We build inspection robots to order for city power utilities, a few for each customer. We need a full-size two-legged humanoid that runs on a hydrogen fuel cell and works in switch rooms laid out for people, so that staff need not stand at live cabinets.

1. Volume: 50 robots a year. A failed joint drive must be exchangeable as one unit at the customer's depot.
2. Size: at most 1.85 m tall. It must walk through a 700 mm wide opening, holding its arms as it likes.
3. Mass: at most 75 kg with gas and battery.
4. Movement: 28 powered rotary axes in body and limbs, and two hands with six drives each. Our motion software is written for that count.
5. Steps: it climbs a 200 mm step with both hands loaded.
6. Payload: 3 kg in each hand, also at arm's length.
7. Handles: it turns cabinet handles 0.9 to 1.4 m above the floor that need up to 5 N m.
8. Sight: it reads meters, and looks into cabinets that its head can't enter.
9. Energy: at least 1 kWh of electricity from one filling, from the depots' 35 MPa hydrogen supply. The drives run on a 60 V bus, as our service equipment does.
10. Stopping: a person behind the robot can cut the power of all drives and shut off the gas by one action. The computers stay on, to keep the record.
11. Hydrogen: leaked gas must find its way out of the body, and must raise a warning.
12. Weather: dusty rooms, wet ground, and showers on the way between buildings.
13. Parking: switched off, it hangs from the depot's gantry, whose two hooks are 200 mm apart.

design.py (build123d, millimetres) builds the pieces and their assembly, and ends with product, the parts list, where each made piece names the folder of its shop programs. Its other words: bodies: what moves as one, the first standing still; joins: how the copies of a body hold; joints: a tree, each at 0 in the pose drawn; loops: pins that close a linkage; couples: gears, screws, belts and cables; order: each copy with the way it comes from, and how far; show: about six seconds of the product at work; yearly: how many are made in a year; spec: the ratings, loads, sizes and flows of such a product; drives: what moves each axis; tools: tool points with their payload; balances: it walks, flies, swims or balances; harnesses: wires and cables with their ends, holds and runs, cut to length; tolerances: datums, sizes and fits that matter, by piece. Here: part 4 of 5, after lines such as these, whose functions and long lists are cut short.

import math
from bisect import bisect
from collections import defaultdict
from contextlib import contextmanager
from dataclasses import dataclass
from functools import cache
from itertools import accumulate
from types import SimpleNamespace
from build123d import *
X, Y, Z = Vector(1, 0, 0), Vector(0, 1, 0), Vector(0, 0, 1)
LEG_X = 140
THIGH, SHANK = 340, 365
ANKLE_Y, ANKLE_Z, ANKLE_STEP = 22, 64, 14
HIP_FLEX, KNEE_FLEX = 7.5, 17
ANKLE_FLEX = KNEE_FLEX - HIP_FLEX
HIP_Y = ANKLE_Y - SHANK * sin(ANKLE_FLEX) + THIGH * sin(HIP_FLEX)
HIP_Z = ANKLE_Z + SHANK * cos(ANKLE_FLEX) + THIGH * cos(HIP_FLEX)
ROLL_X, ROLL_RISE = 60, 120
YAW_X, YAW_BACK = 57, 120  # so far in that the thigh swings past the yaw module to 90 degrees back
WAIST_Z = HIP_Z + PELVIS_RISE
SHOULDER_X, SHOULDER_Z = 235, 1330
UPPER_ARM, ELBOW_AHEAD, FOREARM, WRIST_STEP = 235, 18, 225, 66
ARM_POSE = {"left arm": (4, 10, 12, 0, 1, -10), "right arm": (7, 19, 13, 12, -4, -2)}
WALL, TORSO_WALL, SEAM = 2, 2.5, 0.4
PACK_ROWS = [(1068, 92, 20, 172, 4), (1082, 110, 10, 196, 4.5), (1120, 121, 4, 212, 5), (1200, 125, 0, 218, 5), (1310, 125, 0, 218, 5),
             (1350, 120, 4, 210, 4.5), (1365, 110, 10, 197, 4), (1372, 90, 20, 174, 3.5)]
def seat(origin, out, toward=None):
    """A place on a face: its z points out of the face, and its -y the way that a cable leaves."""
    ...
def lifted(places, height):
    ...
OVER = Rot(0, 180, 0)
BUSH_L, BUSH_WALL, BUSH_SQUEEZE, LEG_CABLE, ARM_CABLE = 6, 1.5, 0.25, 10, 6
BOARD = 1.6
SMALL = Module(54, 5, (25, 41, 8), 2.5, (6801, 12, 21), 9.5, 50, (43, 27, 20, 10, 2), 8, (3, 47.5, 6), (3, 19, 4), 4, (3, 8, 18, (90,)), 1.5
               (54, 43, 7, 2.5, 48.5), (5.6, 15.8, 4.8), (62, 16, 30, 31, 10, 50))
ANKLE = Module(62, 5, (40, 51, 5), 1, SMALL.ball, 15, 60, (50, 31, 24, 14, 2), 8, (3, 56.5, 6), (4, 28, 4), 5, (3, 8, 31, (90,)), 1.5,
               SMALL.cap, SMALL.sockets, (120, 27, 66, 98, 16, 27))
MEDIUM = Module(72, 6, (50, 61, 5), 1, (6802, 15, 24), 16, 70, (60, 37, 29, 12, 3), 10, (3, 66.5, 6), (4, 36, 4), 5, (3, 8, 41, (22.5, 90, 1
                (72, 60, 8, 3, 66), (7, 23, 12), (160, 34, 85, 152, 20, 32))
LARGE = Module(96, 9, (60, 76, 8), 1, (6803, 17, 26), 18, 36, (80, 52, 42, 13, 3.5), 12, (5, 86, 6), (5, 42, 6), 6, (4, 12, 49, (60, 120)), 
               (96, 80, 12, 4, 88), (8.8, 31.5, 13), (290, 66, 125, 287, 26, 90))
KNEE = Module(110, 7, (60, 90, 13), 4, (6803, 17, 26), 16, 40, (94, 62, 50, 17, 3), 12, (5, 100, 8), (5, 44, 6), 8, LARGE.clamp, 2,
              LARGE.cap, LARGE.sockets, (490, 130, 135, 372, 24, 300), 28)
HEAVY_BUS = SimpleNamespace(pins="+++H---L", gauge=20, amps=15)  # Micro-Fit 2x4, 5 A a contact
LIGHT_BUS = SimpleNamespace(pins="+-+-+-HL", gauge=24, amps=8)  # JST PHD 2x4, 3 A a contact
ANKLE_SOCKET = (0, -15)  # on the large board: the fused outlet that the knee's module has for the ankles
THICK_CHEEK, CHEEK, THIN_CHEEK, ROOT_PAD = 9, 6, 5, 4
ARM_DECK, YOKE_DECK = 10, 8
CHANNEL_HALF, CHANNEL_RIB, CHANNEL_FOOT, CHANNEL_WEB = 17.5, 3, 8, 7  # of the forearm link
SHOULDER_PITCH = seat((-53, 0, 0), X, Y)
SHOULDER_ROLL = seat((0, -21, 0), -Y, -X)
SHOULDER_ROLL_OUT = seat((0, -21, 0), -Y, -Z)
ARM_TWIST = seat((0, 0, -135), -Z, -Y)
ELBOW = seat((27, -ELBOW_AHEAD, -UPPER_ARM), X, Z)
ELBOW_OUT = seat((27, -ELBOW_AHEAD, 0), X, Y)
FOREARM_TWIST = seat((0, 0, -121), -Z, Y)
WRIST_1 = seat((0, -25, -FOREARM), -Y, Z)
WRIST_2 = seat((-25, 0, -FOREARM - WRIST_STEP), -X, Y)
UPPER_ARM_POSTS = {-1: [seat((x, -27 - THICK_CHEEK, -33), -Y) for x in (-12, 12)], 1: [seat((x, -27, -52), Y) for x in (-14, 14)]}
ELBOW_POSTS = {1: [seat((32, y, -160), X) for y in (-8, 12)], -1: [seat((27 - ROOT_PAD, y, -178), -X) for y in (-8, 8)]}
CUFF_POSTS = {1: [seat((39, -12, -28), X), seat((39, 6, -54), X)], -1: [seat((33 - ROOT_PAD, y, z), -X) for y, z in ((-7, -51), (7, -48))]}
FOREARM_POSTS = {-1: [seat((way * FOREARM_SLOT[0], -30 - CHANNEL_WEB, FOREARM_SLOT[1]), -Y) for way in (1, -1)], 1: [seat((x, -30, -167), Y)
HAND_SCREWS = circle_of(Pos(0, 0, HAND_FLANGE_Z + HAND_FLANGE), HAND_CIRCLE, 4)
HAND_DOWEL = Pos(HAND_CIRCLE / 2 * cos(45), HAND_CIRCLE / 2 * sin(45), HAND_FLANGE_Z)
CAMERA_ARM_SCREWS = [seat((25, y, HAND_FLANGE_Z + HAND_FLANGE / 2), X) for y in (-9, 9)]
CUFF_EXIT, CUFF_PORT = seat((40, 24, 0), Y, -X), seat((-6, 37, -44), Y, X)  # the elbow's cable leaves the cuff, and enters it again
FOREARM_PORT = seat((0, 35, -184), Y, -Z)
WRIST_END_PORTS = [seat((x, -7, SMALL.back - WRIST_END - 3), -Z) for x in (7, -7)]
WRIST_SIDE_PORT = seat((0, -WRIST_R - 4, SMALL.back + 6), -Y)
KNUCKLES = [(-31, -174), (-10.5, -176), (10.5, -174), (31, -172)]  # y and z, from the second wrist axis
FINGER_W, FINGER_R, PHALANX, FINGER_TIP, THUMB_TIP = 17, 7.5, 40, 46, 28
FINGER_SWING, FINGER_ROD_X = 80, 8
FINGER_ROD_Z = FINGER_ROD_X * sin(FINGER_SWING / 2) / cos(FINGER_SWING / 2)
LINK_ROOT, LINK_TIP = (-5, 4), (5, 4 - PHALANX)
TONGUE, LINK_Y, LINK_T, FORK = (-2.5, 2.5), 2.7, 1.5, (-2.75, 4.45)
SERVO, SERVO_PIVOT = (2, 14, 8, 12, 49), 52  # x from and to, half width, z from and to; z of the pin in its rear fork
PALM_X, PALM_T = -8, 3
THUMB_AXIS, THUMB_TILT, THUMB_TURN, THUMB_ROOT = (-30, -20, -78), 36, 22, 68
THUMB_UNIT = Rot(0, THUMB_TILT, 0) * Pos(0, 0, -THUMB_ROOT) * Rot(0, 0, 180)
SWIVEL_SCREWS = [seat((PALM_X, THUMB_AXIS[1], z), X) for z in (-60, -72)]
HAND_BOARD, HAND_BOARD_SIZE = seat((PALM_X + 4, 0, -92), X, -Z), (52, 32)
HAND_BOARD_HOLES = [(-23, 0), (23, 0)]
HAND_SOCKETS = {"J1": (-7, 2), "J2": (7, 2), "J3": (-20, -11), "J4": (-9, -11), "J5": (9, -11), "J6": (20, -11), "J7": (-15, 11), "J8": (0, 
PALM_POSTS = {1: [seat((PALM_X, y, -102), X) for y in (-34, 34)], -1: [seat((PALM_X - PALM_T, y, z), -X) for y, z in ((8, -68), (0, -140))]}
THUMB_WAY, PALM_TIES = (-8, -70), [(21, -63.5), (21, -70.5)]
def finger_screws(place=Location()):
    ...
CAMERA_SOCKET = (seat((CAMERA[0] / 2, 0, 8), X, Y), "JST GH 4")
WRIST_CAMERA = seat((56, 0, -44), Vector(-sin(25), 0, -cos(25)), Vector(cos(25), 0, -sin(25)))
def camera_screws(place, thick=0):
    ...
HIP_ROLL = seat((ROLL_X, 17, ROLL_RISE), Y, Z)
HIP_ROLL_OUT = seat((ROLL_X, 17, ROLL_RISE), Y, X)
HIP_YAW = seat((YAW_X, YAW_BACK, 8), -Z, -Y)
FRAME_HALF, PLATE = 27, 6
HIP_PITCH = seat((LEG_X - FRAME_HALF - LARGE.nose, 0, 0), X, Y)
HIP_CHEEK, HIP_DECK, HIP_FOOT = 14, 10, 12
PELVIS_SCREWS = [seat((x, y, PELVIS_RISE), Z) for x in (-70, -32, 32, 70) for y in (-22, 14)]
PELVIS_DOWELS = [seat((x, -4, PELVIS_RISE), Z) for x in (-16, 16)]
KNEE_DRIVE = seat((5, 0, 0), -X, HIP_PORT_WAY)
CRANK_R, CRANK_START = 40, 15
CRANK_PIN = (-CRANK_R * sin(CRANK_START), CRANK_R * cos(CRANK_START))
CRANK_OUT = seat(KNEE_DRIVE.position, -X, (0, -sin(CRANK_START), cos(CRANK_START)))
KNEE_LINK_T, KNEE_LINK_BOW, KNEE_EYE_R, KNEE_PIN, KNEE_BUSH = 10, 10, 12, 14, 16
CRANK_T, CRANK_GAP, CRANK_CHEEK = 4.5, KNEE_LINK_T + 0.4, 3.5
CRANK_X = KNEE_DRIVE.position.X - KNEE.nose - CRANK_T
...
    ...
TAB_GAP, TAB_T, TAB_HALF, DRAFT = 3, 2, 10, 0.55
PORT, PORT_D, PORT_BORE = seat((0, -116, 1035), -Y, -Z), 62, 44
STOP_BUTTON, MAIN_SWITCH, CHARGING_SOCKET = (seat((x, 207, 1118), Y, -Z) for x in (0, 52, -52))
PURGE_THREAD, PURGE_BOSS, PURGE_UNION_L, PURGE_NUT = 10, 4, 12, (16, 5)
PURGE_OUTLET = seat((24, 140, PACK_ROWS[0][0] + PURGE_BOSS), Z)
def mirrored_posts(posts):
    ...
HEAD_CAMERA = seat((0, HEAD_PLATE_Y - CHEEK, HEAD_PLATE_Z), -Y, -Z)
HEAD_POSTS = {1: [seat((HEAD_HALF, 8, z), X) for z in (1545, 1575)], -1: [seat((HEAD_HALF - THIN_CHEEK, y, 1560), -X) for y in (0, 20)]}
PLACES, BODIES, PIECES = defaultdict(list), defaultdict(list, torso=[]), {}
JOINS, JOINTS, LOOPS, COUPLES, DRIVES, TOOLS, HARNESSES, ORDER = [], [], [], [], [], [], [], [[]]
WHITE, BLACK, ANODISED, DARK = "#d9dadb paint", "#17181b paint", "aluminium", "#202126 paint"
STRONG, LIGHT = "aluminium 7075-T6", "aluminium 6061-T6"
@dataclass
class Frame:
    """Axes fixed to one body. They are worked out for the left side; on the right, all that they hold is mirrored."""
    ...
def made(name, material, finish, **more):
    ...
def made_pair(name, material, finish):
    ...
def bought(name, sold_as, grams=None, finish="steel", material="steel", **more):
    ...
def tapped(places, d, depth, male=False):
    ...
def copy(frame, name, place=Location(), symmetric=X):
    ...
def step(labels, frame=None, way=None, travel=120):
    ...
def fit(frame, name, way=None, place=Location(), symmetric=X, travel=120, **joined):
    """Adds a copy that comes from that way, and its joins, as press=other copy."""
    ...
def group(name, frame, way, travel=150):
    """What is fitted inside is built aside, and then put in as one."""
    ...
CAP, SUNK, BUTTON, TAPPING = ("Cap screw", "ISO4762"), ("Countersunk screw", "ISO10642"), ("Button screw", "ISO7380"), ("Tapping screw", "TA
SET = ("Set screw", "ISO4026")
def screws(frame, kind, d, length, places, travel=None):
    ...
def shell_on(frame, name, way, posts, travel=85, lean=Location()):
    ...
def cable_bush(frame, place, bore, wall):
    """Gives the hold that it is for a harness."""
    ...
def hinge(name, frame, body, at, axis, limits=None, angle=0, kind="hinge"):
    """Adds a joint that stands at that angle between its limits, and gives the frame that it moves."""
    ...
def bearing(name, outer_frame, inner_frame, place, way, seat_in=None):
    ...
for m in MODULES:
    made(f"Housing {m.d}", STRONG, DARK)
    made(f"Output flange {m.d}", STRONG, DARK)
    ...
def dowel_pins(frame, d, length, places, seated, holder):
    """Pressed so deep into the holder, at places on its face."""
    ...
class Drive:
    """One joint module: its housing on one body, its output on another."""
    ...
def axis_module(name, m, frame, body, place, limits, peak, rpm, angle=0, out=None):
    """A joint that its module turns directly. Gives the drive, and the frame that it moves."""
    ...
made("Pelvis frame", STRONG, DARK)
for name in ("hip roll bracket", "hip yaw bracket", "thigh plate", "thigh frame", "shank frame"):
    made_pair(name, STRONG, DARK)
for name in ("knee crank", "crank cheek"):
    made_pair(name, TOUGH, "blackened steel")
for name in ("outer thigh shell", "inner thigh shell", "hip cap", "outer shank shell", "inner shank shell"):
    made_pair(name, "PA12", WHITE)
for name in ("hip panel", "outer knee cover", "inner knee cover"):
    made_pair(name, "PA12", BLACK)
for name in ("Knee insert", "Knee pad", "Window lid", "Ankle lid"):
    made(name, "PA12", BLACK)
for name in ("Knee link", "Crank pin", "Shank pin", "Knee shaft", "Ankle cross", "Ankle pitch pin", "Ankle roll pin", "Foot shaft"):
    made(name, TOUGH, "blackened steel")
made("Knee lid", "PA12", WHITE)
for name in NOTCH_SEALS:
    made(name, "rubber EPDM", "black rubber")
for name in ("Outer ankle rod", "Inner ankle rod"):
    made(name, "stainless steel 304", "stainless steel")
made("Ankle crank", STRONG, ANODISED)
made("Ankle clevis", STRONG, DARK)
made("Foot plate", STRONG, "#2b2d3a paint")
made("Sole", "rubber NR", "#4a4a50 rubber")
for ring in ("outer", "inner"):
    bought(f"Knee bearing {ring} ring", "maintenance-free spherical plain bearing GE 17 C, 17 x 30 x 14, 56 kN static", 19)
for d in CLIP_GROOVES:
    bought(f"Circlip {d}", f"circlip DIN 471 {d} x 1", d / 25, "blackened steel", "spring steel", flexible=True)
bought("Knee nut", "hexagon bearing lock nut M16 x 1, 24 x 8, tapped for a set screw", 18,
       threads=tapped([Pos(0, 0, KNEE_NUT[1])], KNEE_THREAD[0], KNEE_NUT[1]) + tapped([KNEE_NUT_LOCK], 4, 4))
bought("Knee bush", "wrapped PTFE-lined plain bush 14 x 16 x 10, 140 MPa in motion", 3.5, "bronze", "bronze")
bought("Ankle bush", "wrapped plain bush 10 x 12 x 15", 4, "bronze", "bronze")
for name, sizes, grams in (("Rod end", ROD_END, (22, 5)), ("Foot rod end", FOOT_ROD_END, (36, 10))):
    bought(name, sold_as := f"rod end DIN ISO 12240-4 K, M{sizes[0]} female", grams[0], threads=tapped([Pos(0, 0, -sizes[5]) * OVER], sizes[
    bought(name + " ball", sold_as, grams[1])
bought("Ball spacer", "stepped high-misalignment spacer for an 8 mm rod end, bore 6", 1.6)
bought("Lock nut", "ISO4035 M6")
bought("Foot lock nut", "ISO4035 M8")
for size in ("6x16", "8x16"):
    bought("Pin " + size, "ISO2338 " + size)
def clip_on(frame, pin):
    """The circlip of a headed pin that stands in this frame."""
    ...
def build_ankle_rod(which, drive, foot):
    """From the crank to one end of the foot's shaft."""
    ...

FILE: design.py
def build_leg(pelvis):
    n, handed = pelvis.named, pelvis.handed
    # The yaw axis lies behind the leg: past 20 degrees of toe-in the other hip must turn with it
    roll, rolled = axis_module(n("hip roll"), LARGE, pelvis, n("hip roll link"), HIP_ROLL, (-38, 18), 130, 100, out=HIP_ROLL_OUT)
    yaw, yawed = axis_module(n("hip yaw"), LARGE, rolled, n("hip yaw link"), HIP_YAW, (-45, 45), 70, 100)
    pitch, pitched = axis_module(n("hip pitch"), LARGE, yawed, n("thigh"), HIP_PITCH, (-115, 90), 130, 100, -HIP_FLEX)
    thigh = pitched.at(Pos(LEG_X, 0, 0))
    shank = hinge(n("knee"), thigh, n("shank"), (0, 0, -THIGH), X, (0, 150), KNEE_FLEX).at(Pos(0, 0, -THIGH))
    crank = hinge(n("knee crank"), thigh, n("knee crank"), (0, 0, 0), X, angle=KNEE_FLEX)
    link_x = CRANK_X - 0.2 - KNEE_LINK_T / 2
    link = hinge(n("knee link"), crank, n("knee link"), (link_x, *CRANK_PIN), X, angle=-KNEE_FLEX).at(Pos(link_x, *CRANK_PIN))
    LOOPS.append({"between": [link.body, shank.body], "at": link.point(0, 0, -THIGH), "axis": link.axis(X)})
    knee = Drive(n("knee"), KNEE, thigh.at(KNEE_DRIVE), crank.at(CRANK_OUT), 280, 80, -1, n("knee crank"))
    cross = hinge(n("ankle pitch"), shank, n("ankle cross"), (0, 0, -SHANK), X, (-45, 20), -ANKLE_FLEX).at(Pos(0, 0, -SHANK))
    foot = hinge(n("ankle roll"), cross, n("foot"), (0, 0, -ANKLE_STEP), Y, (-15, 15))
    ankles = {}
    for which, place in ANKLE_DRIVES.items():
        name = n(which + " ankle crank")
        turned = hinge(name, shank, name, place.position, X, angle=ANKLE_CRANK_UP)
        out = place.z_axis.direction
        ankles[which] = Drive(name, ANKLE, shank.at(place), turned.at(seat(place.position, out, Y)), 36, 90, round(out.X))

    roll.build(-Z).screw_face()
    roof = roll.carry(rolled, handed("hip roll bracket"), HIP_CHEEK, CAP)
    yaw.build(Z, capped=False, ringed=True, dowelled=True).screw_back(HIP_DECK)
    with group(n("leg"), yawed, -Z, 30):
        fit(yawed, handed("hip yaw bracket"))
        pitch.build(-Z).screw_face()
        at_knee = thigh.at(Pos(0, 0, -THIGH))
        with group(n("thigh plate"), thigh, X, 60):
            plate = fit(thigh, handed("thigh plate"))
            bearing("Knee bearing", at_knee, shank, seat((-GAP_HALF - 1, 0, 0), -X), -X, plate)
            dowel_pins(thigh, 6, 16, [RIM_DOWEL], 10, plate)
            shell_on(thigh, handed("hip panel"), -X, HIP_PANEL_POSTS)
        pitch.screw_output(PLATE, SUNK)
        with group(n("knee drive"), thigh, X, 60):
            frame = fit(thigh, handed("thigh frame"))
            bearing("Knee bearing", at_knee, shank, seat((GAP_HALF + 1, 0, 0), X), X, frame)
            for dowel in THIGH_DOWELS:
                fit(thigh, "Pin 6x16", -X, dowel * OVER, press=frame)
            knee.build(-Z, capped=False).screw_face()
            with group(n("knee crank"), knee.out, Z, 40):
                crank_arm, rib = fit(knee.out, handed("knee crank")), KNEE.nose + CRANK_T + CRANK_GAP
                fit(knee.out, "Crank pin", Z, Pos(0, -CRANK_R, KNEE.nose + CRANK_T), press=crank_arm)
                dowel_pins(knee.out, *CRANK_DOWEL, [Pos(*at, rib) for at in CRANK_DOWELS], CRANK_DOWEL[1] - CRANK_CHEEK, crank_arm)
            screws(knee.out, SUNK, 5, 16, crank_screws(long=False))
            lug = shank.at(seat((BEAM_HALF, *CRANK_PIN), X))
            with group(n("shank"), shank, -X, 60):
                bone = fit(shank, handed("shank frame"))
                fit(lug, "Shank pin", Z, press=bone)
                for drive in ankles.values():
                    drive.build(-Z).screw_face().carry(drive.out, "Ankle crank", ANKLE_CRANK_T, SUNK)
            with group(n("knee link"), link, -X, 40):
                bar = fit(link, "Knee link")
                for z in (0, -THIGH):
                    fit(link, "Knee bush", X, seat((-KNEE_LINK_T / 2, 0, z), X), press=bar)
            clip_on(lug, SHANK_PIN)
            fit(knee.out, handed("crank cheek"), Z)
            screws(knee.out, SUNK, 5, 30, crank_screws(long=True))
        screws(thigh, CAP, 4, 16, lifted(RIM_SCREWS, KNEE.nose - 1), 70)
        screws(thigh, SUNK, 5, 14, THIGH_SCREWS)
        fit(shank, "Knee shaft", -X, seat((0, 0, 0), X))
        fit(nut := shank.at(seat((KNEE_NUT_X, 0, 0), X, Z)), "Knee nut", Z, symmetric=Y, travel=20)
        screws(nut, SET, 4, 4, [KNEE_NUT_LOCK])
        with group(n("ankle cross"), shank, -Z, 40):
            block = fit(cross, "Ankle cross")
            for way, at in ((X, (-7.5, 0, 0)), (Y, (0, 1, -ANKLE_STEP)), (-Y, (0, -1, -ANKLE_STEP))):
                fit(cross, "Ankle bush", way, seat(at, way), press=block)
        fit(fork := shank.at(seat((FORK_HALF, 0, -SHANK), X)), "Ankle pitch pin", Z, press=bone)
        clip_on(fork, PITCH_PIN)
        with group(n("foot"), foot, -Z, 40):
            clevis = fit(foot, "Ankle clevis")
            fit(foot, "Foot shaft", X, seat((0, *FOOT_LEVER), X), press=clevis)
            foot_plate = fit(foot, "Foot plate", -Z)
            screws(foot, SUNK, 5, 20, FOOT_SCREWS)
            fit(foot, "Sole", -Z, Pos(0, 0, -ANKLE_Z), glue=foot_plate)
        fit(heel := foot.at(seat((0, CLEVIS_LONG, -ANKLE_STEP), Y)), "Ankle roll pin", Z, press=clevis)
        clip_on(heel, ROLL_PIN)
        outer_shell = shell_on(thigh, handed("outer thigh shell"), X, THIGH_POSTS[1], lean=THIGH_LEAN)
        bushes = [cable_bush(thigh, port, LEG_CABLE, outer_shell) for port in (THIGH_PORT, KNEE_PORT)]
        shell_on(thigh, handed("inner thigh shell"), -X, THIGH_POSTS[-1], lean=THIGH_LEAN)
        fit(thigh, "Knee insert", -Y, glue=outer_shell)
        fit(thigh, "Knee lid", X, KNEE_LID)
        screws(thigh.at(KNEE_LID), TAPPING, 2.2, 6.5, lifted(KNEE_LID_SCREWS, WALL))
        hip_bush = cable_bush(thigh, HIP_PORT, LEG_CABLE, fit(thigh, handed("hip cap"), X))
        knee.screw_back(2)
        for drive, seal in zip(ankles.values(), ("Upper ankle seal", "Lower ankle seal")):
            drive.shut(lid="Ankle lid", seal=seal)
        for side, way in (("outer", 1), ("inner", -1)):
            fit(shank, handed(side + " knee cover"), X * way, glue=shell_on(shank, handed(side + " shank shell"), X * way, SHANK_POSTS[way]))
        shell_on(shank, "Knee pad", -Y, PAD_POSTS)
        for which, drive in ankles.items():
            build_ankle_rod(which, drive, foot)
    yaw.screw_output(HIP_FOOT, CAP)
    pitch.shut()
    yaw.shut(roof, HIP_DECK)
    return SimpleNamespace(**locals())


# ---------------------------------------------------------------- hands
made_pair("palm frame", LIGHT, DARK)
for name in ("palm shell", "hand back shell"):
    made_pair(name, "PA12", "#c3c7cd paint")
for name in ("First phalanx", "Finger tip", "Thumb tip", "Thumb root"):
    made(name, "PA12", "#c3c7cd plastic")
made("Finger base", LIGHT, DARK)
made("Finger link", "stainless steel 304", "stainless steel")
made("Hand board", "FR4", "green plastic")
made("Camera arm", "PA12", WHITE)
LINEAR_SERVO = "micro linear servo actuator 12 V, 16 mm stroke, 160 N, self-locking, RS485, with rear fork and lead"
ROTARY_SERVO = "micro rotary servo actuator 12 V, 1 N m, self-locking, RS485, with lead"
bought("Finger servo", LINEAR_SERVO, 22, "black plastic", "aluminium")
bought("Finger servo rod", LINEAR_SERVO, 3)
bought("Swivel servo", ROTARY_SERVO, 18, "black plastic", "aluminium",
       threads=tapped([seat((PALM_X - PALM_T - THUMB_AXIS[0], 0, screw.position.Z - THUMB_AXIS[2]), X) for screw in SWIVEL_SCREWS], 2, 5))
bought("Swivel shaft", ROTARY_SERVO, 4)
for size, knurl, grams in (("2x6", "one end", 0.15), ("2x12", "middle", 0.3), ("2.5x16", "one end", 0.6)):
    bought("Pin " + size, f"knurled pin {size}, {knurl} knurled", grams)
bought("Board spacer M2", "nylon spacer 2.2 x 4 x 4", 0.1, "white plastic", "PA6")


def build_finger(name, unit, tip_name, way):
    case = hinge(name + " servo pivot", unit, name + " servo case", (FINGER_ROD_X, 0, SERVO_PIVOT), Y)
    rod = hinge(name + " servo", case, name + " servo rod", (FINGER_ROD_X, 0, SERVO[3]), -Z, (0, 2 * FINGER_ROD_Z), kind="slide")
    first = hinge(name + " knuckle", unit, name + " phalanx", (0, 0, 0), Y)
    tip = hinge(name + " middle joint", first, name + " tip", (0, 0, -PHALANX), Y)
    link = hinge(name + " link", unit, name + " link", (LINK_ROOT[0], LINK_Y, LINK_ROOT[1]), Y)
    LOOPS.append({"between": [link.body, tip.body], "at": unit.point(LINK_TIP[0], LINK_Y, LINK_TIP[1]), "axis": unit.axis(Y)})
    LOOPS.append({"between": [rod.body, first.body], "at": unit.point(FINGER_ROD_X, 0, FINGER_ROD_Z), "axis": unit.axis(Y)})
    with group(name, unit, way, 60):
        base = fit(unit, "Finger base", symmetric=Y)
        fit(unit, "Pin 2x6", Y, seat((LINK_ROOT[0], LINK_Y + LINK_T, LINK_ROOT[1]), -Y), press=base)
        fit(link, "Finger link", Y, Location(Plane((LINK_ROOT[0], LINK_Y, LINK_ROOT[1]), (LINK_TIP[0] - LINK_ROOT[0], 0, -PHALANX), Y)))
        phalanx = fit(first, "First phalanx", Vector(2, 0, -7))
        fit(first, "Pin 2.5x16", Y, seat((0, -8, 0), Y), press=phalanx)
        end = fit(tip, tip_name, -Z, Pos(0, 0, -PHALANX))
        fit(first, "Pin 2.5x16", Y, seat((0, -8, -PHALANX), Y), press=phalanx)
        fit(tip, "Pin 2x6", Y, seat((LINK_TIP[0], LINK_Y + LINK_T, LINK_TIP[1]), -Y), press=end)
        step(servo := [copy(case, "Finger servo"), copy(rod, "Finger servo rod")], unit, X)
        fit(unit, "Pin 2x12", Y, seat((FINGER_ROD_X, -6, SERVO_PIVOT), Y), press=base)
        fit(rod, "Pin 2x12", Y, seat((FINGER_ROD_X, -6, FINGER_ROD_Z), Y), press=servo[1])
    DRIVES.append({"joint": name + " servo", "by": servo, "rated": 100, "peak": 160, "speed": 16, "brake": True})  # its lead screw locks itself
    return servo[0]


def build_hand(hand):
    """Fingers are alike on both hands, so on the right each is turned round, not mirrored."""
    palm = fit(hand, hand.handed("palm frame"))
    dowel_pins(hand, 5, 10, [HAND_DOWEL], 6, palm)
    units, servos = {}, {}
    for name, (y, z) in zip(("index", "middle", "ring", "little"), KNUCKLES):
        units[name] = unit = Frame(hand.body, hand.locate(Pos(0, y, z), Y))
        servos[name] = build_finger(hand.named(name), unit, "Finger tip", X)
        screws(unit, CAP, 2, 8, finger_screws())
    swivel = hand.at(Pos(THUMB_AXIS))
    thumb = hinge(hand.named("thumb swivel"), swivel, hand.named("thumb root"), (0, 0, 0), Z, (0, 80), THUMB_TURN)
    step(servo := [copy(swivel, "Swivel servo", symmetric=Y), copy(thumb, "Swivel shaft", symmetric=Y)], hand, -X)
    screws(hand, CAP, 2, 6, SWIVEL_SCREWS)
    DRIVES.append({"joint": hand.named("thumb swivel"), "by": servo, "rated": 0.5, "peak": 1, "speed": 130, "brake": True})  # its worm locks itself
    step([copy(hand, "Board spacer M2", HAND_BOARD * Pos(*at, -4)) for at in HAND_BOARD_HOLES], hand, X)
    board = fit(hand, "Hand board", X, HAND_BOARD)
    screws(hand, CAP, 2, 8, [HAND_BOARD * Pos(*at, BOARD) for at in HAND_BOARD_HOLES])
    shells = [shell_on(hand, hand.handed(name), X * way, PALM_POSTS[way]) for name, way in (("palm shell", -1), ("hand back shell", 1))]
    units["thumb"] = unit = Frame(thumb.body, thumb.locate(THUMB_UNIT, Y))
    with group(hand.named("thumb with root"), hand, -Z, 12):
        fit(thumb, "Thumb root", symmetric=Y, glue=servo[1])
        servos["thumb"] = build_finger(hand.named("thumb"), unit, "Thumb tip", -Z)
        screws(unit, CAP, 2, 8, finger_screws())
    fit(hand, "Hand bracket", Z, symmetric=Y)
    screws(hand, BUTTON, 5, 16, HAND_SCREWS)
    TOOLS.append({"on": palm, "at": hand.point(-30, 0, -150), "payload_kg": 3})
    return SimpleNamespace(**locals())


# ---------------------------------------------------------------- arms
made("Shoulder bracket", STRONG, DARK)
made("Hand bracket", LIGHT, DARK)
for name in ("Upper arm link", "Elbow link", "Forearm yoke", "Forearm link"):
    made(name, STRONG, DARK)
made_pair("wrist cross", LIGHT, ANODISED)
made("Shoulder drum", "PA12", BLACK)
for name in ("front upper arm shell", "back upper arm shell"):
    made_pair(name, "PA12", WHITE)
for name in ("Driver side elbow shell", "Output side elbow shell", "Driver side cuff shell", "Output side cuff shell", "Front forearm shell", "Back forearm shell",
             "Upper wrist cover", "Lower wrist cover"):
    made(name, "PA12", WHITE)
bought("Depth camera", "stereo depth camera module 5 V 2 W, USB", 72, WHITE, "aluminium", threads=tapped(camera_screws(Location()), 3, 6))


def shoulder_axis(torso):
    return axis_module(torso.named("shoulder pitch"), MEDIUM, torso.at(SHOULDER), torso.named("shoulder"), SHOULDER_PITCH, (-180, 90), 65, 100, ARM_POSE[torso.named("arm")][0])


def build_arm(torso, pitch, shoulder):
    """From the upper arm's link to the forearm both arms have the same pieces, the same way round."""
    n, sign = torso.named, -1 if torso.right else 1
    _, spread, bend, turned, tilt, nod = ARM_POSE[n("arm")]
    roll, upper = axis_module(n("shoulder roll"), MEDIUM, shoulder, n("upper arm"), SHOULDER_ROLL, (-20, 120), 75, 100, spread, SHOULDER_ROLL_OUT)
    upper = Frame(upper.body, upper.locate(Location()))
    twist, lower = axis_module(n("arm twist"), MEDIUM, upper, n("elbow link"), ARM_TWIST, (-90, 90), 55, 100)
    elbow, yoke = axis_module(n("elbow"), MEDIUM, lower, n("forearm yoke"), ELBOW, (-150, 0), 75, 100, -bend, Pos(0, 0, -UPPER_ARM) * ELBOW_OUT)
    yoke = yoke.at(Pos(0, 0, -UPPER_ARM))
    spin, forearm = axis_module(n("forearm twist"), SMALL, yoke, n("forearm"), FOREARM_TWIST, (-90, 90), 14, 120, -sign * turned)
    mirror_again = Frame(forearm.body, Frame("", forearm.place, torso.right).locate(Location()), torso.right)
    wrist = hinge(n("wrist 1"), mirror_again, n("wrist"), WRIST_1.position, -Y, (-75, 40), tilt)
    first = Drive(n("wrist 1"), SMALL, wrist.at(WRIST_1), forearm.at(WRIST_1), 14, 120, -1)
    second, palm = axis_module(n("wrist 2"), SMALL, wrist, n("hand"), WRIST_2, (-40, 40), 14, 120, nod)
    palm = palm.at(Pos(0, 0, -FOREARM - WRIST_STEP))

    fit(pitch.case, f"Bearing ring {MEDIUM.d}", Z)
    pitch.screw_face().carry(shoulder, "Shoulder bracket", CHEEK, CAP, Z)
    roll.build(-Z, eyelet=True).screw_face()
    fit(shoulder, "Shoulder drum", Y, symmetric=Z, glue=roll.housing)
    with group(n("arm"), upper, -Y, 30):
        upper_link = fit(upper, "Upper arm link")
        twist.build(Z, capped=False, ringed=True, dowelled=True, eyelet=True).screw_back(ARM_DECK).carry(lower, "Elbow link", THICK_CHEEK, CAP)
        elbow.build(-Z, eyelet=True).screw_face()
        shell_on(lower, "Output side elbow shell", X, ELBOW_POSTS[1])
        with group(n("forearm"), yoke, X, 30):
            fit(yoke, "Forearm yoke")
            spin.build(Z, capped=False, ringed=True, dowelled=True, eyelet=True).screw_back(YOKE_DECK).carry(forearm, "Forearm link", CHANNEL_FOOT, CAP)
        elbow.screw_output(CHEEK, SUNK)
        with group(n("wrist"), forearm, Y, 80):
            fit(wrist, torso.handed("wrist cross"))
            for drive in (first, second):
                drive.build(-Z, capped=False).screw_face()
        first.screw_output(CHANNEL_WEB, SUNK)
        with group(n("hand"), palm, -X, 30):
            hand = build_hand(palm)
            if torso.right:
                fit(palm, "Camera arm", X, symmetric=Y)
                screws(palm, BUTTON, 3, 8, lifted(CAMERA_ARM_SCREWS, 3), 60)
                camera = fit(palm.at(WRIST_CAMERA), "Depth camera", Z, travel=20)
                screws(palm, BUTTON, 3, 8, camera_screws(WRIST_CAMERA, 4))
        second.screw_output(THIN_CHEEK, SUNK)
        for drive, name, ports in ((first, "Upper wrist cover", WRIST_END_PORTS), (second, "Lower wrist cover", [WRIST_SIDE_PORT])):
            cover = fit(drive.case, name, -Z, travel=70)
            drive.screw_back(2).bushes = [cable_bush(drive.case, port, ARM_CABLE, cover) for port in ports]
        shell_on(lower, "Driver side elbow shell", -X, ELBOW_POSTS[-1])
        shell_on(forearm, "Front forearm shell", -Y, FOREARM_POSTS[-1])
        bushes = [cable_bush(yoke, CUFF_PORT, ARM_CABLE, shell_on(yoke, "Driver side cuff shell", -X, CUFF_POSTS[-1])),
                  cable_bush(forearm, FOREARM_PORT, ARM_CABLE, shell_on(forearm, "Back forearm shell", Y, FOREARM_POSTS[1])),
                  cable_bush(yoke, CUFF_EXIT, ARM_CABLE, shell_on(yoke, "Output side cuff shell", X, CUFF_POSTS[1]))]
    roll.screw_output(THICK_CHEEK, SUNK)
    for name, way in (("front", -1), ("back", 1)):
        shell_on(upper, torso.handed(name + " upper arm shell"), Y * way, UPPER_ARM_POSTS[way])
    return SimpleNamespace(**locals())


# ---------------------------------------------------------------- torso and head
made_pair("side plate", LIGHT, ANODISED)
made_pair("side inset", "PA12", BLACK)
for name in ("Base plate", "Top plate", "Neck bracket", "Head bracket"):
    made(name, LIGHT, DARK)
for name in ("Front deck", "Rear deck", "Stack tray", "Pillar"):
    made(name, LIGHT, DARK if name == "Front deck" else ANODISED)
made("Chest", "ABS", WHITE)
for name in ("Back shell", "Waist shell", "Top cover", "Left head shell", "Right head shell"):
    made(name, "PA12", WHITE)
for name in ("Shoulder collar", "Neck sleeve", "Port bezel"):
    made(name, "PA12", BLACK)
made("Cylinder cradle", "PA12", "grey plastic")
made("Visor", "resin", "#0c0e14 plastic")  # clear resin with a smoke dye, polished and lacquered on both faces
made("Light guide", "resin", "#f6f8fb plastic")  # opal resin
made("Power board", "FR4", "green plastic")

UNITS = {"Motion computer": (MOTION_COMPUTER, "fanless real-time computer 20-72 V 25 W with five CAN ports", 480, "black plastic"),
         "Vision computer": (VISION_COMPUTER, "fanless vision computer 20-72 V 20 W", 380, "black plastic"),
         "Buffer battery": (BATTERY, "lithium-ion battery pack 15S 54 V 6 Ah, flat cells in an aluminium case, with protection board that takes charge when flat, enable input, 30 A slow fuse and thermistor", 2400, "blue plastic"),
         "Converter": (CONVERTER, "fuel cell controller with DC-DC charger 750 W, 61.5 V and 12 A out at most, reverse blocking, two interlock inputs, CAN terminator", 520, "aluminium"),
         "Fuel cell stack": (STACK, "air-cooled PEM fuel cell stack 48 V 800 W with purge solenoid", 2300, "dark grey paint"),
         "Valve block": (VALVE_BLOCK, "hydrogen valve block 35 MPa with filling nipple, check valve, regulator, pressure sensor and relief valve", 480, "stainless steel"),
         "Inertial unit": (INERTIAL_UNIT, "inertial measurement unit 5 V", 25, "red paint"),
         "Hydrogen detector": (GAS_DETECTOR, "hydrogen leak detector 5 V", 20, "black plastic")}
for name, (unit, sold_as, grams, finish) in UNITS.items():
    bought(name, sold_as, grams, finish, "aluminium", threads=tapped(unit.screws(Location()), unit.thread, 8.5) + (tapped(stack_fan_screws(), 4, 8) if unit is STACK else []))
PIECES["Valve block"]["threads"] += tapped([on_valve_block(VENT_PIPE)], VENT_D, VENT_SEAT + 2) + tapped(lifted(block_nipples(), NIPPLE[1]), *NIPPLE, male=True)
bought("Hose end", "crimped hose end DN2 with swivel nut M14 x 1.5, 24 degree cone 6S, 63 MPa, for hydrogen", 24, "stainless steel", "stainless steel 316", threads=tapped([Pos(0, 0, 1) * OVER], NIPPLE[0], NIPPLE[1] - 1))
bought("Vent washer", "rubber washer {} x {} x {}".format(*VENT_WASHER), 0.5, "black rubber", "rubber EPDM")
for name in ("Tray seal", "Stack seal"):
    bought(name, f"self-adhesive closed-cell silicone foam strip {FOAM_WIDE} x {FOAM_T}", 1.5, "black rubber", "foam")
bought("Brake resistor", "aluminium-housed wirewound resistor 2.2 ohm 100 W, 2 kJ in one pulse, with leads", 120, "aluminium", "aluminium")
bought("Charging socket", "panel socket 22 mm, two poles 5 A 125 V DC, IP67, with cap and clamp ring", 20, "black plastic", "PA6")
bought("Vent pipe", "hydrogen vent pipe M10 x 1 with rain flap", 35, "stainless steel", "stainless steel 316", threads=tapped([Location()], VENT_D, VENT_SEAT, male=True))
bought("Purge union", "push-in bulkhead union M10 x 1 for 6 mm hose", 12, "stainless steel", "stainless steel 316", threads=tapped([Location()], PURGE_THREAD, PURGE_BOSS + 6, male=True))
bought("Purge nut", "ISO4035 M10x1")
bought("Filler plug", f"rubber blanking plug for a {FILLER_HOLE} mm hole", 3, "#d9dadb rubber", "rubber EPDM")
bought("Cradle liner", "self-adhesive rubber strip 12 x 2", 7, "black rubber", "rubber EPDM")
bought("Lifting eye", "lifting eye bolt DIN 580 M8, 140 kg", 50, "stainless steel", "stainless steel 304", threads=tapped([Location()], *EYE_THREAD, male=True))
bought("Gas cylinder", "carbon-wrapped hydrogen cylinder 1.5 l 35 MPa with normally closed 24 V solenoid neck valve and thermal relief device, with lead", 1420, "dark grey paint", "aluminium",
       threads=tapped(lifted(CYLINDER_PORTS.values(), NIPPLE[1]), *NIPPLE, male=True))
bought("Fan", "fan 80 x 25, 24 V 9 W, with lead", 95, "black plastic", "PBT-GF30")
bought("Board spacer M3", "nylon spacer 3.2 x 6 x 5", 0.2, "white plastic", "PA6")
bought("Port camera", "wide-angle dome camera module 5 V 1 W", 35, "#0d1f26 plastic", "PC")
bought("Stop button", "emergency stop button 22 mm, two NC contacts 110 V DC 0.5 A, with clamp ring", 35, "red plastic", "PA6")
bought("Main switch", "latching push button 22 mm, two NO contacts 72 V DC 6 A, with clamp ring", 25, "stainless steel", "stainless steel 304")
bought("Dark depth camera", "stereo depth camera module 5 V 2 W, USB, black", 72, "black plastic", "aluminium", threads=tapped(camera_screws(Location()), 3, 6))
bought("Camera spacer", "aluminium spacer 3.2 x 8 x 18", 2, "aluminium", "aluminium")

TORSO = Frame("torso", Location())
SIDES = (TORSO, Frame("torso", Location(), right=True))
PELVIS = Pos(0, HIP_Y, HIP_Z)


def unit_on(name, kind=BUTTON):
    unit = UNITS[name][0]
    fit(TORSO.at(unit.place), name, Z)
    screws(TORSO, kind, unit.thread, 10, unit.screws(under=SHEET))


def lined_cradle(frame):
    cradle = fit(frame, "Cylinder cradle")
    for way in (1, -1):
        fit(frame, "Cradle liner", Z, Pos(way * CYLINDER_X, 0, 0), glue=cradle)


def hose_ends(ports):
    return {side.named(name): fit(side.at(port), "Hose end", Z, travel=NIPPLE[1] + 2) for side in SIDES for name, port in ports.items()}


def build_torso():
    pelvis = "Pelvis frame-1"
    for dowel in PELVIS_DOWELS:
        fit(TORSO.at(PELVIS), "Pin 8x16", Z, dowel * Pos(0, 0, -9), press=pelvis)
    with group("base", TORSO, Z):
        base = fit(TORSO, "Base plate")
        bushes = [cable_bush(side, WAIST_PORT, LEG_CABLE, base) for side in SIDES]
        unit_on("Inertial unit", CAP)
    screws(TORSO.at(PELVIS), BUTTON, 6, 20, lifted(PELVIS_SCREWS, SHELF))
    for side in SIDES:
        fit(side, side.handed("side plate"), X)
    screws(TORSO, BUTTON, 4, 16, shelf_screws(WAIST_Z + SHELF / 2))
    fit(brake := SIDES[1].at(BRAKE_RESISTOR), "Brake resistor", Z)
    screws(brake, BUTTON, 3, 8, brake_screws(BRAKE_FLANGE))
    shoulders = [shoulder_axis(side) for side in SIDES]
    for pitch, _ in shoulders:
        pitch.build(Z, capped=False, dowelled=True, eyelet=True).screw_back(PLATE)
    with group("neck", TORSO, Z):
        fit(TORSO, "Top plate")
        unit_on("Hydrogen detector", CAP)
        yaw, neck = axis_module("neck yaw", SMALL, TORSO, "neck", NECK_YAW, (-90, 90), 14, 120)
        yaw.build(Z, capped=False, ringed=True, dowelled=True, eyelet=True).screw_back(SHELF)
    screws(TORSO, BUTTON, 4, 16, shelf_screws(FRAME_TOP - SHELF / 2))
    with group("gas store", TORSO, Y):
        lined_cradle(TORSO.at(CRADLES[0]))
        step([copy(side, "Gas cylinder", CYLINDER) for side in SIDES], TORSO, Z)
        with group("upper cradle", TORSO, Z):
            lined_cradle(TORSO.at(CRADLES[1]))
    screws(TORSO, TAPPING, 2.9, 13, [cradle * screw for cradle in CRADLES for screw in cradle_screws()])
    cylinder_ends = hose_ends({name: CYLINDER * port for name, port in CYLINDER_PORTS.items()})
    with group("front deck", TORSO, -Y):
        fit(TORSO, "Front deck")
        unit_on("Motion computer")
        unit_on("Vision computer")
        step([copy(TORSO, "Board spacer M3", POWER_BOARD * Pos(*at, -SPACER)) for at in POWER_BOARD_HOLES], TORSO, -Y)
        fit(TORSO, "Power board", -Y, POWER_BOARD)
        screws(TORSO, BUTTON, 3, 10, [POWER_BOARD * Pos(*at, BOARD) for at in POWER_BOARD_HOLES])
        step([copy(TORSO, "Camera spacer", place) for place in camera_screws(CHEST_CAMERA)], TORSO, -Y)
        fit(TORSO, "Dark depth camera", -Y, CHEST_CAMERA)
        screws(TORSO, CAP, 3, 25, camera_screws(CHEST_CAMERA, FRAME_FRONT - CHEST_CAMERA.position.Y))
    screws(TORSO, BUTTON, 3, 10, deck_screws(FRONT_FACE, -Y))
    for leg in LEGS:
        leg.roll.shut()
    with group("rear deck", TORSO, Y):
        fit(TORSO, "Rear deck")
        for name in ("Buffer battery", "Converter"):
            unit_on(name)
        step([copy(TORSO, "Pillar", seat((x, BACK_FACE, z), Y)) for x, z in PILLARS], TORSO, Y)
        screws(TORSO, BUTTON, 4, 10, [seat((x, FRAME_BACK, z), -Y) for x, z in PILLARS])
    screws(TORSO, BUTTON, 3, 10, deck_screws(BACK_FACE, Y))
    with group("fuel cell", TORSO, Y):
        fit(TORSO, "Stack tray")
        unit_on("Valve block", SUNK)
        unit_on("Fuel cell stack")
        for fan in FANS:
            fit(TORSO.at(fan), "Fan", Z)
            screws(TORSO, BUTTON, 4, 30, fan_screws(fan, FAN_T))
    screws(TORSO, BUTTON, 4, 10, [seat((x, TRAY_Y + SHEET, z), Y) for x, z in PILLARS])
    block_ends = hose_ends(BLOCK_PORTS)
    fit(TORSO, "Tray seal", Y, glue="Stack tray-1")
    fit(TORSO, "Stack seal", Y, glue="Fuel cell stack-1")

    for side, (pitch, _) in zip(SIDES, shoulders):
        fit(side, "Shoulder collar", X, symmetric=Y, glue=pitch.housing)
    shell_on(TORSO, "Top cover", Z, YOKE_POSTS, 120)
    step([copy(side, "Lifting eye", Pos(EYE_X, 0, FRAME_TOP + EYE_BOSS)) for side in SIDES], TORSO, Z)
    shell_on(TORSO, "Waist shell", Y, mirrored_posts(WAIST_POSTS), 120)
    with group("chest", TORSO, -Y):
        chest = fit(TORSO, "Chest")
        fit(TORSO, "Light guide", -Y, glue=chest)
        fit(TORSO, "Port camera", -Y, PORT, glue=fit(TORSO, "Port bezel", -Y, PORT, glue=chest))
    screws(TORSO, BUTTON, 3, 10, tab_screws(CHEST_TAB_Y, TAB_T), 70)
    with group("back", TORSO, Y, 200):
        back = fit(TORSO, "Back shell")
        fit(TORSO, "Stop button", Y, STOP_BUTTON, clamp=back)
        fit(TORSO, "Main switch", Y, MAIN_SWITCH, clamp=back)
        fit(TORSO, "Charging socket", Y, CHARGING_SOCKET, clamp=back)
        fit(TORSO, "Purge union", Z, PURGE_OUTLET, travel=20)
        fit(TORSO, "Purge nut", -Z, PURGE_OUTLET * Pos(0, 0, -PURGE_BOSS - PURGE_NUT[1]), travel=20)
    screws(TORSO, BUTTON, 3, 10, tab_screws(BACK_TAB_Y, TAB_T), 70)
    fit(TORSO, "Vent washer", Z, Pos(VENT_PIPE.position.X, VENT_PIPE.position.Y, PACK_ROWS[-1][0]))
    fit(TORSO, "Vent pipe", Z, VENT_PIPE)
    fit(TORSO, "Filler plug", Z, Pos(FILLER.position.X, FILLER.position.Y, PACK_ROWS[-1][0]), snap=back)
    for side in SIDES:
        shell_on(side, side.handed("side inset"), X, INSET_POSTS)
    arms = [build_arm(side, *shoulder) for side, shoulder in zip(SIDES, shoulders)]
    fit(TORSO, "Neck sleeve", Z, glue="Top cover-1")
    yaw.carry(neck, "Neck bracket", THIN_CHEEK, CAP)
    nod, head = axis_module("neck pitch", SMALL, neck, "head", NECK_PITCH, (-30, 30), 14, 120)
    nod.build(-Z).screw_face().carry(head, "Head bracket", THIN_CHEEK, SUNK)
    fit(head, "Dark depth camera", -Y, HEAD_CAMERA)
    screws(head, BUTTON, 3, 10, camera_screws(HEAD_CAMERA, CHEEK))
    fit(head, "Visor", -Y, glue=shell_on(head, "Left head shell", X, HEAD_POSTS[1]))
    shell_on(head, "Right head shell", -X, HEAD_POSTS[-1])
    return SimpleNamespace(**locals())


fit(TORSO.at(PELVIS), "Pelvis frame")
LEGS = [build_leg(side.at(PELVIS)) for side in SIDES]
TRUNK = build_torso()

# ================================================================ wiring
# Rails: stack 48 V 17 A -> charger, 61.5 V and 12 A at most (16 A fuse) -> 60 V rail, buffered by the battery (45 to 63 V, 30 A slow fuse) -> power board.
#   Charging stops at 4.1 V a cell, which leaves room for what the drives give back. A 61.5 V 3 A mains charger at the socket in the back (5 A fuse, diode) revives a flat battery.
#   DRIVES: sealed DC relays K1 and K2 in series, with a timed precharge through K3. Above 65.6 V a chopper burns braking energy in the brake resistor (10 A slow fuse).
#     Each branch has three wires and three contacts a pole, which bear its fuse's current without end.
#     Each hip 15 A: roll, yaw, pitch; 8.7 A each at rated torque and full speed, 25 A at the peak.
#     Each knee 15 A: the knee, 14.6 A and 43 A, and through 8 A on its board both ankle modules, 4.9 A and 6.3 A each.
#     Each arm 8 A: shoulder pitch, roll, twist and elbow, 8 A and 15 A each; forearm twist, hand, wrist 1 and wrist 2, 3 A each. Neck 8 A: yaw, pitch.
#     The fuses are slow: they pass three times their current for a second. The motion computer shares out each branch's and the battery's current by I2t,
#     so that any one drive has its rating without end and its peak for a second. A fast walk with a load takes 27 A in all.
#   LOGIC 60 V 5 A, through the main switch; it takes 2.4 A at most. Each computer and the fuel cell controller has a 2 A fuse of its own.
#     1 A serves the board's supervisor, the chest light, and the relay coils through the stop button's two contacts.
#     The controller reads both coil lines, and shuts the cylinders' valves and the charger when either drops. The switch's second pole enables the battery.
#   12 V 3 A from each hand board: six servos, 0.45 A each at the peak. 5 V from the computers: four cameras and the inertial unit.
#   24 V 2 A from the fuel cell controller: both fans, both cylinder valves and the purge solenoid; it also reads the leak detector and the pressure.
# Each motor's pins are soldered into its module's driver board, which carries both encoders' sensors and limits the current that it draws.
# Each CAN bus is a twisted pair with 120 ohms at both ends: a leg's at the hip pitch and the inner ankle, an arm's at the power board and wrist 2,
# the fifth at the neck pitch and the fuel cell controller.
CAN_PAIR = {"kind": "2x0.08 PTFE flex twisted pair", "d": 1.6}


def cores(cable, *wires):
    """Wires (net, colour, amps) that lie in one cable."""
    return [(net, (cable, colour), amps) for net, colour, amps in wires]


def silicone(nets, gauges, amps):
    """Two supply wires, then signal wires: net, size and colour, amps."""
    colours = ("red", "black", *5 * ("yellow", "green"))
    return [(net, f"AWG{gauges[k > 1]} silicone {colours[k]}", amps if k < 2 else 0.05) for k, net in enumerate(nets)]


def bus(kind, socket=None, line=None):
    """Its wires from pin 1 on. Those that start at a socket of the power board have that branch's nets."""
    plus, supply = f"BRANCH{socket[1:]}>+60V" if socket else "+60V", (("+", "red"), ("-", "black"))
    wires = {pole: (net, f"AWG{kind.gauge} PTFE flex {colour}", round(kind.amps / 3, 2)) for net, (pole, colour) in zip((plus, "GND"), supply)}
    wires["H"], wires["L"] = can_pair(*(f"CAN{line}{level}>" * bool(socket) + "CAN" + level for level in "HL"))
    return [wires[pin] for pin in kind.pins]


def can_pair(high, low):
    return cores(CAN_PAIR, (high, "yellow", 0.05), (low, "green", 0.05))


def screened_usb(mm2, d):
    cable = {"kind": f"4x{mm2} screened USB robot cable with a twisted data pair", "d": d}
    return cores(cable, ("+5V", "red", 0.4), ("USB_GND", "black", 0.4), ("DP", "green 0.05 mm2", 0.05), ("DM", "white 0.05 mm2", 0.05))


def power(net, gauge, amps):
    return [("GND", f"AWG{gauge} silicone black", amps), (net, f"AWG{gauge} silicone red", amps)]


LOGIC_WIRE = (24, 26)
SERVO_LEAD = silicone(("+12V", "GND", "A", "B"), (28, 28), 0.45)
USB_LEAD, SENSOR_LEAD = (silicone(("+5V", "GND", *pair), (28, 28), 0.4) for pair in (("DP", "DM"), ("TX", "RX")))
ARM_USB_LEAD, HEAD_USB_LEAD = screened_usb(0.13, 2.2), screened_usb(0.05, 1.8)
HOSE, PRESSURE_HOSE = {"kind": "PU hose 6x4", "d": 6}, {"kind": "steel-braided hydrogen hose 6x2, 44 MPa, least bend radius 20", "d": 6}


def harness(name, wires, after, *way):
    """way: an end, then points, slack in mm, covers and holds as they come, and the other end. Ways of one name share their holds, and the runs between them."""
    if not any(other["name"] == name for other in HARNESSES):
        HARNESSES.append({"name": name, "after": after, "ends": {}, "holds": {}, "runs": []})
    loom = next(other for other in HARNESSES if other["name"] == name)

    def named(station):
        plain, known = {key: value for key, value in station.items() if key != "tail"}, loom["ends" if "tail" in station else "holds"]
        key = next((key for key, other in known.items() if other == plain), f"p{len(loom['ends']) + len(loom['holds'])}")
        known[key] = plain
        return key

    last, points, slack, cover = way[0], [], 0, None
    for item in way[1:]:
        if isinstance(item, dict):
            (a, a_gone), (b, b_gone) = ((s["tail"], 0) if "tail" in s else (s["at"], 3) for s in (last, item))
            via = [named(last), round(sum(map(math.dist, [a, *points], [*points, b])) - a_gone - b_gone + slack), *points, named(item)]
            if not any(run["via"][0] == via[0] and run["via"][-1] == via[-1] for run in loom["runs"]):
                loom["runs"].append({"via": via, **({"cover": cover} if cover else {})})
            last, points, slack, cover = item, [], 0, None
        elif isinstance(item, list):
            points.append(item)
        elif isinstance(item, str):
            cover = item
        else:
            slack = item
    start, end = named(way[0]), named(last)
    if isinstance(wires, dict):
        loom["cables"] = [{**wires, "from": start, "to": end}]
        return
    inner = []
    for pin, (net, kind, amps) in enumerate(wires, 1):
        if isinstance(kind, str):
            loom.setdefault("wires", []).append([net, f"{start}.{pin}", f"{end}.{pin}", kind, amps])
        else:
            cable, colour = kind
            inner.append([net, str(pin), str(pin), colour, amps])
    if inner:
        loom.setdefault("cables", []).append({**cable, "from": start, "to": end, "cores": inner})


def tie(frame, label, at, direction):
    return {"tie": label, "at": frame.point(at), "along": frame.way(direction)}


def tape(frame, label, at, direction):
    return {"by": "tape", "on": label, "at": frame.point(at), "along": frame.way(direction)}


def deck_tie(side, name, off):
    x, z = DECK_TIES[name]
    return tie(side, "Front deck-1", (x, FRONT_FACE - off, z), Z)


def path(frame, *points):
    return [frame.point(point) for point in points]


def end_on(label, frame, place, by):
    here, stands = frame.at(place), {"XT60": 14, "XT30": 10, "RJ45": 22, "lead": 0, "open": 0, GAS: 0}.get(by, 3)
    return {"on": label, "by": by, "at": here.point(0, 0, 0), "out": here.way(Z), "row": here.way(X), "tail": here.point(0, 0, stands)}


def unit_port(name, port):
    unit = UNITS[name][0]
    return end_on(name + "-1", TORSO.at(unit.place), *unit.port(port))


def power_socket(ref, stands=9):
    return {"board": "Power board-1", "ref": ref, "keyed": "by length", "fitted_in_place": True, "tail": TORSO.at(POWER_BOARD).point(*POWER_SOCKETS[ref], BOARD + stands)}


def leaving(drive, side, through, **contact):
    """One of a module's two plugs, and the way from it through the "notch", the notch's "seal", the "window" or the "tube"."""
    m, x = drive.m, side * drive.m.sockets[0]
    level, y = m.plate_back - BOARD - 0.38 * m.cap[2], m.sockets[2]
    end = {"board": drive.board, "ref": "J1" if (side > 0) != drive.case.right else "J2", "keyed": "either socket serves", "fitted_in_place": True, "tail": drive.case.point(x, y, level), **contact}
    points = {"notch": [(x, -y, level), (x / 2, -m.cap[0] / 2, level)],
              "seal": [(x, -y, level), (0.7 * x, -2 * y, level)],
              "window": [(x, 0.2 * y, level - 1), (0.8 * x, -0.3 * y, m.back - 1)] if m is SMALL else [(1.2 * x, 0.3 * y, level - 3), (1.2 * x, -0.1 * y, m.back - 1)],
              "tube": [(0.8 * x, 0.4 * y, level - 2), (0.25 * x, 0, level - 1), (0, 0, m.plate_back + 2), (0, 0, m.nose)]}
    return [end, *path(drive.case, *points[through]), *([5, drive.seal[side]] if through == "seal" else [])]


def looping(drive, side, height=16, cover="sleeve", **contact):
    """From a plug to the tube of a module that turns far. Silicone holds the wires on the board, and from there they go round in a loop, so that they meet the tube along its axis."""
    m, x = drive.m, side * drive.m.sockets[0]
    over = lambda *points: path(drive.case, *((share * x, y, m.plate_back - BOARD - up) for share, y, up in points))
    held = {"by": "glue", "on": drive.board, "at": over((1.25, -3, 2.7))[0], "along": drive.case.way(Y), **contact}
    return [leaving(drive, side, "tube", **contact)[0], 3, held, 3, cover, *over((1.25, -11, 4.5), (1, -14, 0.6 * height), (0.5, -7, height), (0, 0.8, 0.6 * height), (0, 1.2, -3)), drive.case.point(0, 1.2, m.nose)]


def entering(*how, **contact):
    return leaving(*how, **contact)[::-1]


def passing(drive, notch=0):
    """The way of a lead that only goes through a module: in by the window, or by one side (1, -1) of the notch and in a bow, and out of the tube."""
    m, board = drive.m, drive.m.plate_back - BOARD
    bow = [(notch, -m.cap[0] / 2, board - 3), (2 * notch, -23, board - 5), (4 * notch, -16, board - 10), (4 * notch, -9, board - 12.5), (3 * notch, -3, board - 8)]
    return path(drive.case, *(bow if notch else [(0, -2, m.back - 2)]), (notch, -2, m.plate_back), (0, -2, m.nose))


def wire_leg(leg, side, waist_bush):
    n, line, (hip_socket, knee_socket) = side.named, 1 + side.right, ("J5", "J6") if side.right else ("J3", "J4")
    (x, z), whole = DECK_TIES["hip"], "@" + n("leg")
    harness(n("hip feed"), bus(HEAVY_BUS, hip_socket, line), "@front deck", power_socket(hip_socket, 18), *path(side, (24, -94, 1135), (38, -92, 1128), (x, -70, z + 13)),
            deck_tie(side, "hip", 2.6), "sleeve", *path(side, (x + 2, -65, z - 8), (60, -68, 1090), (78, -66, 1040)), 4,
            deck_tie(side, "waist", 2.6), "sleeve", *path(side, (76, -65, 980), (66, -62, 955), (60, -49, 938)), 7, *entering(leg.roll, 1, "seal"))
    harness(n("hip roll to yaw"), bus(HEAVY_BUS), f"@{leg.yaw.joint} module", *leaving(leg.roll, -1, "tube"), "sleeve", 3,
            *path(leg.rolled, (ROLL_X, 42, ROLL_RISE - 2), (YAW_X, 52, 106), (YAW_X, 52, 90), (YAW_X, 60, 78)), *entering(leg.yaw, -1, "seal"))
    harness(n("hip yaw to pitch"), bus(HEAVY_BUS), whole, *leaving(leg.yaw, 1, "tube"), "sleeve", 6, *path(leg.yawed, (YAW_X, YAW_BACK, -18), (50, 106, -30), (35, 86, -14), (35, 64, -1)),
            *entering(leg.pitch, 1, "seal"))
    # One wide loop spans all three hip axes through their whole ranges
    harness(n("knee feed"), bus(HEAVY_BUS, knee_socket, line), leg.hip_bush["by"], {**power_socket(knee_socket, 18), "after": "@front deck"}, "ties",
            *path(side, (62, -95, 1132), (80, -90, 1100), (92, -60, 1030), (98, -51, 1000), (98, -48, 984), (98, -32, 974), (94, 22, 980), (91, 36, 974)), waist_bush,
            "conduit 7", *path(side, (94, 42, 932), (110, 80, 896), (130, 140, 858), (165, 156, 828), (198, 104, 842)), leg.thigh.at(HIP_PORT).point(0, 0, 35), 36, leg.hip_bush, "sleeve", 6,
            *entering(leg.knee, 1, "notch", after=leg.bushes[1]["by"])[1:])
    outlet = {"board": leg.knee.board, "ref": "J3", "fitted_in_place": True, "tail": leg.knee.case.point(*ANKLE_SOCKET, KNEE.plate_back - BOARD - 9)}
    harness(n("knee to ankle"), [(net.replace("+60V", "ANKLES>+60V"), *wire) for net, *wire in bus(LIGHT_BUS)], leg.bushes[1]["by"], outlet,
            *path(leg.thigh, (86, 6, 8), (87.5, 0, -22), (87, -5, -50), (78, -5, -60), (40, -8, -62), (20, -20, -80), (8, -32, -112)), "ties", 3,
            {**tape(leg.thigh, leg.frame, (THIGH_POCKET_X + 2, -32, -135), Z), "after": "@" + n("foot")}, *path(leg.thigh, (8, -32, -220), (22, -32, -236)), "sleeve", 3, leg.bushes[0],
            "conduit 7", *path(leg.thigh, (62, -28, -238), (76, 6, -250), (64, 28, -284)), leg.bushes[1], "sleeve", *path(leg.thigh, (57, 6, 14 - THIGH), (53, 1, 3 - THIGH), (44, 0, -THIGH)),
            *path(leg.shank, (-37, 0, 0), (-45, -6, -7), (-37, -24, -22), (-32, -39, -35), (-32, -48, -49)), *entering(leg.ankles["outer"], -1, "seal"))
    harness(n("ankle to ankle"), bus(LIGHT_BUS), "@" + n("shank"), *leaving(leg.ankles["outer"], 1, "seal"),
            *path(leg.shank, (-31, -48, -74), (-29, -47, -88), (-16, *SHANK_WAY), (15, *SHANK_WAY), (27, -46, -104), (28, -48, -121)), *entering(leg.ankles["inner"], -1, "seal"))


def wire_hand(arm):
    """Gives the plugs and ways of the hand's two bus cables."""
    hand, frame, n = arm.hand, arm.palm, arm.palm.named

    def plug(u, v, stands=7):
        ref = next(ref for ref, at in HAND_SOCKETS.items() if at == (-u if frame.right else u, v))
        return [*path(frame.at(HAND_BOARD), (u, v, BOARD + stands + 4)), {"board": hand.board, "ref": ref, "keyed": "by length", "after": hand.board, "tail": frame.at(HAND_BOARD).point(u, v, BOARD + stands)}]

    sockets, lead = list(HAND_SOCKETS.values()), seat((SERVO[1] - 1.6, 0, SERVO[4]), Z, X)
    for (name, unit), at in zip(hand.units.items(), sockets[2:]):
        way = [unit.at(lead).point(0, 0, 8), *path(frame, (-41, -20, -72), (-38, -10, -68), (-24, -9, -68), (-4, -9, -68), (9, -13, -74)) * (name == "thumb")]
        harness(n(name + " lead"), SERVO_LEAD, hand.board, end_on(hand.servos[name], unit, lead, "lead"), *way, 8 * (name == "thumb"), *plug(*at))
    harness(n("swivel lead"), SERVO_LEAD, hand.board, end_on(hand.servo[0], hand.swivel, seat((13, 6, 5), Y, X), "lead"), *path(frame, (-16, -9, -73), (-4, -6, -72), (8, -1, -75)), *plug(*sockets[7]))
    return [[tie(frame, hand.palm, (PALM_X + 3.5, y, z), Y), "sleeve", *path(frame, (-2, 11, z), (10, at[0], -76)), *plug(*at, 8)] for (y, z), at in zip(PALM_TIES, sockets)]

def wire_arm(arm, side):
    n, socket, wires, whole, (x, z) = side.named, "J8" if side.right else "J7", bus(LIGHT_BUS), "@" + side.named("arm"), DECK_TIES["arm"]
    shoulder = path(arm.shoulder, (-41, 5, 0), (-42, 20, 0), (-43, 34, 1))
    upper_arm = path(arm.upper, (0, -39, -2), (0, -44, -14), (0, -42, -42), (0, -32, -51), (0, -10, -55))
    elbow, cheek = path(arm.lower, (-1, 1, -155), (-14, -10, -167), (-27, -21, -184)), path(arm.yoke, (38.5, 5 - ELBOW_AHEAD, 0), (40, 4, 0))
    harness(n("arm feed"), bus(LIGHT_BUS, socket, 3 + side.right), "@front deck", power_socket(socket, 10), *path(side, (66, -85, 1207), (84, -82, 1204), (94, -73, 1197), (x, -65, z - 8)),
            deck_tie(side, "arm", 1.8), *path(side, (x, -64, 1240), (x, -48, 1285), (98, -10, SHOULDER_Z - 4)), *entering(arm.pitch, -1, "window"))
    harness(n("shoulder pitch to roll"), wires, f"@{arm.pitch.joint} module", *looping(arm.pitch, 1), *shoulder, *entering(arm.roll, -1, "notch", after=f"@{arm.roll.joint} module"))
    harness(n("shoulder roll to twist"), wires, whole, *looping(arm.roll, 1), *upper_arm, *entering(arm.twist, 1, "window", after=arm.twist.board))
    harness(n("arm twist to elbow"), wires, f"@{arm.elbow.joint} module", *looping(arm.twist, -1, after=arm.twist.board), *elbow, *entering(arm.elbow, 1, "notch"))
    harness(n("forearm"), wires, "@" + n("forearm"), *looping(arm.elbow, -1, 11.5), *cheek, arm.bushes[2],
            "conduit 5.5", *path(arm.yoke, (40, 44, -1), (30, 70, -14), (4, 73, -35), (-6, 54, -44)), arm.bushes[0], "sleeve", *path(arm.yoke, (-6, 22, -45), (-6, 14, -51), (-6, 5, -58)), 3,
            *entering(arm.spin, -1, "window", after=arm.spin.board))
    upper, lower = wire_hand(arm)
    harness(n("forearm"), wires, "@" + n("forearm"), *looping(arm.spin, 1, cover="twisted", after=arm.spin.board), *(forearm := path(arm.forearm, (0, 0, -160), (0, 6, -178), (0, 20, -184))), arm.bushes[1],
            "conduit 5.5", *path(arm.forearm, (0, 70, -186), (0, 118, -225), (0, 128, -290)), *path(arm.palm, (-5, 100, -66), (-5, 50, -71)), *lower)
    if side.right:  # the wrist camera's lead goes up the arm beside the bus
        on_housing = MEDIUM.d / 2 + 1.1
        harness(n("forearm"), ARM_USB_LEAD, "@" + n("forearm"), {**unit_port("Vision computer", "wrist"), "fitted_in_place": True, "keyed": "by label", "after": "@front deck"},
                *path(side, (68, -70, 1291), (84, -56, 1300), (94, -12, SHOULDER_Z)), *passing(arm.pitch),
                *path(arm.shoulder, (-41, 6, -2)), -1, tape(arm.shoulder, arm.roll.housing, (-on_housing, 20, -3), Y), -4, *path(arm.shoulder, (-37.5, 32, -2), (-33, 38, 0)),
                *passing(arm.roll, notch=-1)[1:], *path(arm.upper, (3, -38, -3), (4, -41, -13)),
                tape(arm.upper, arm.upper_link, (4, -37.3, -30), Z), *path(arm.upper, (3, -35, -42), (3, -26, -49), (-2, -12, -53), (-2, -4, -59)),
                *passing(arm.twist), *path(arm.lower, (3, -3, -156), (9, -8, -174), (6, -14, -191)), -4,
                tape(arm.lower, arm.elbow.housing, (-10, 2 - ELBOW_AHEAD, on_housing - UPPER_ARM), X), -2, *path(arm.lower, (-24, -16, -197), (-31.5, -17, -202)), *passing(arm.elbow, notch=1)[1:],
                *cheek, arm.bushes[2], arm.bushes[0],
                *path(arm.yoke, (-2, 21, -46), (0, 14, -53), (0, 4, -57)), *passing(arm.spin), *forearm,
                arm.bushes[1], lower[0], *path(arm.palm, (-3, 12, -69), (4, 12, -67), (4, 26, -67), (3, 44, -67), (22, 62, -62), (48, 60, -54)),
                {**end_on(arm.camera, Frame(arm.palm.body, arm.palm.locate(WRIST_CAMERA)), *CAMERA_SOCKET), "fitted_in_place": True, "after": "@" + n("hand")})
    harness(n("wrist 1 to hand"), wires, arm.hand.board, *leaving(arm.first, -1, "window", after="@" + n("hand"))[:2], 6, arm.first.bushes[1],
            "conduit 4", *path(arm.wrist, (8, 66, -224), (8, 100, -255), (6, 104, -305)), *path(arm.palm, (-2, 78, -56), (-5, 45, -63)), *upper)
    harness(n("wrist 1 to wrist 2"), wires, "@" + n("wrist"), *leaving(arm.first, 1, "window")[:2], 6, arm.first.bushes[0],
            "conduit 4", *path(arm.wrist, (-7, 58, -227), (4, 72, -256), (22, 58, -287)), arm.second.bushes[0], 3, *entering(arm.second, 1, "notch")[1:])
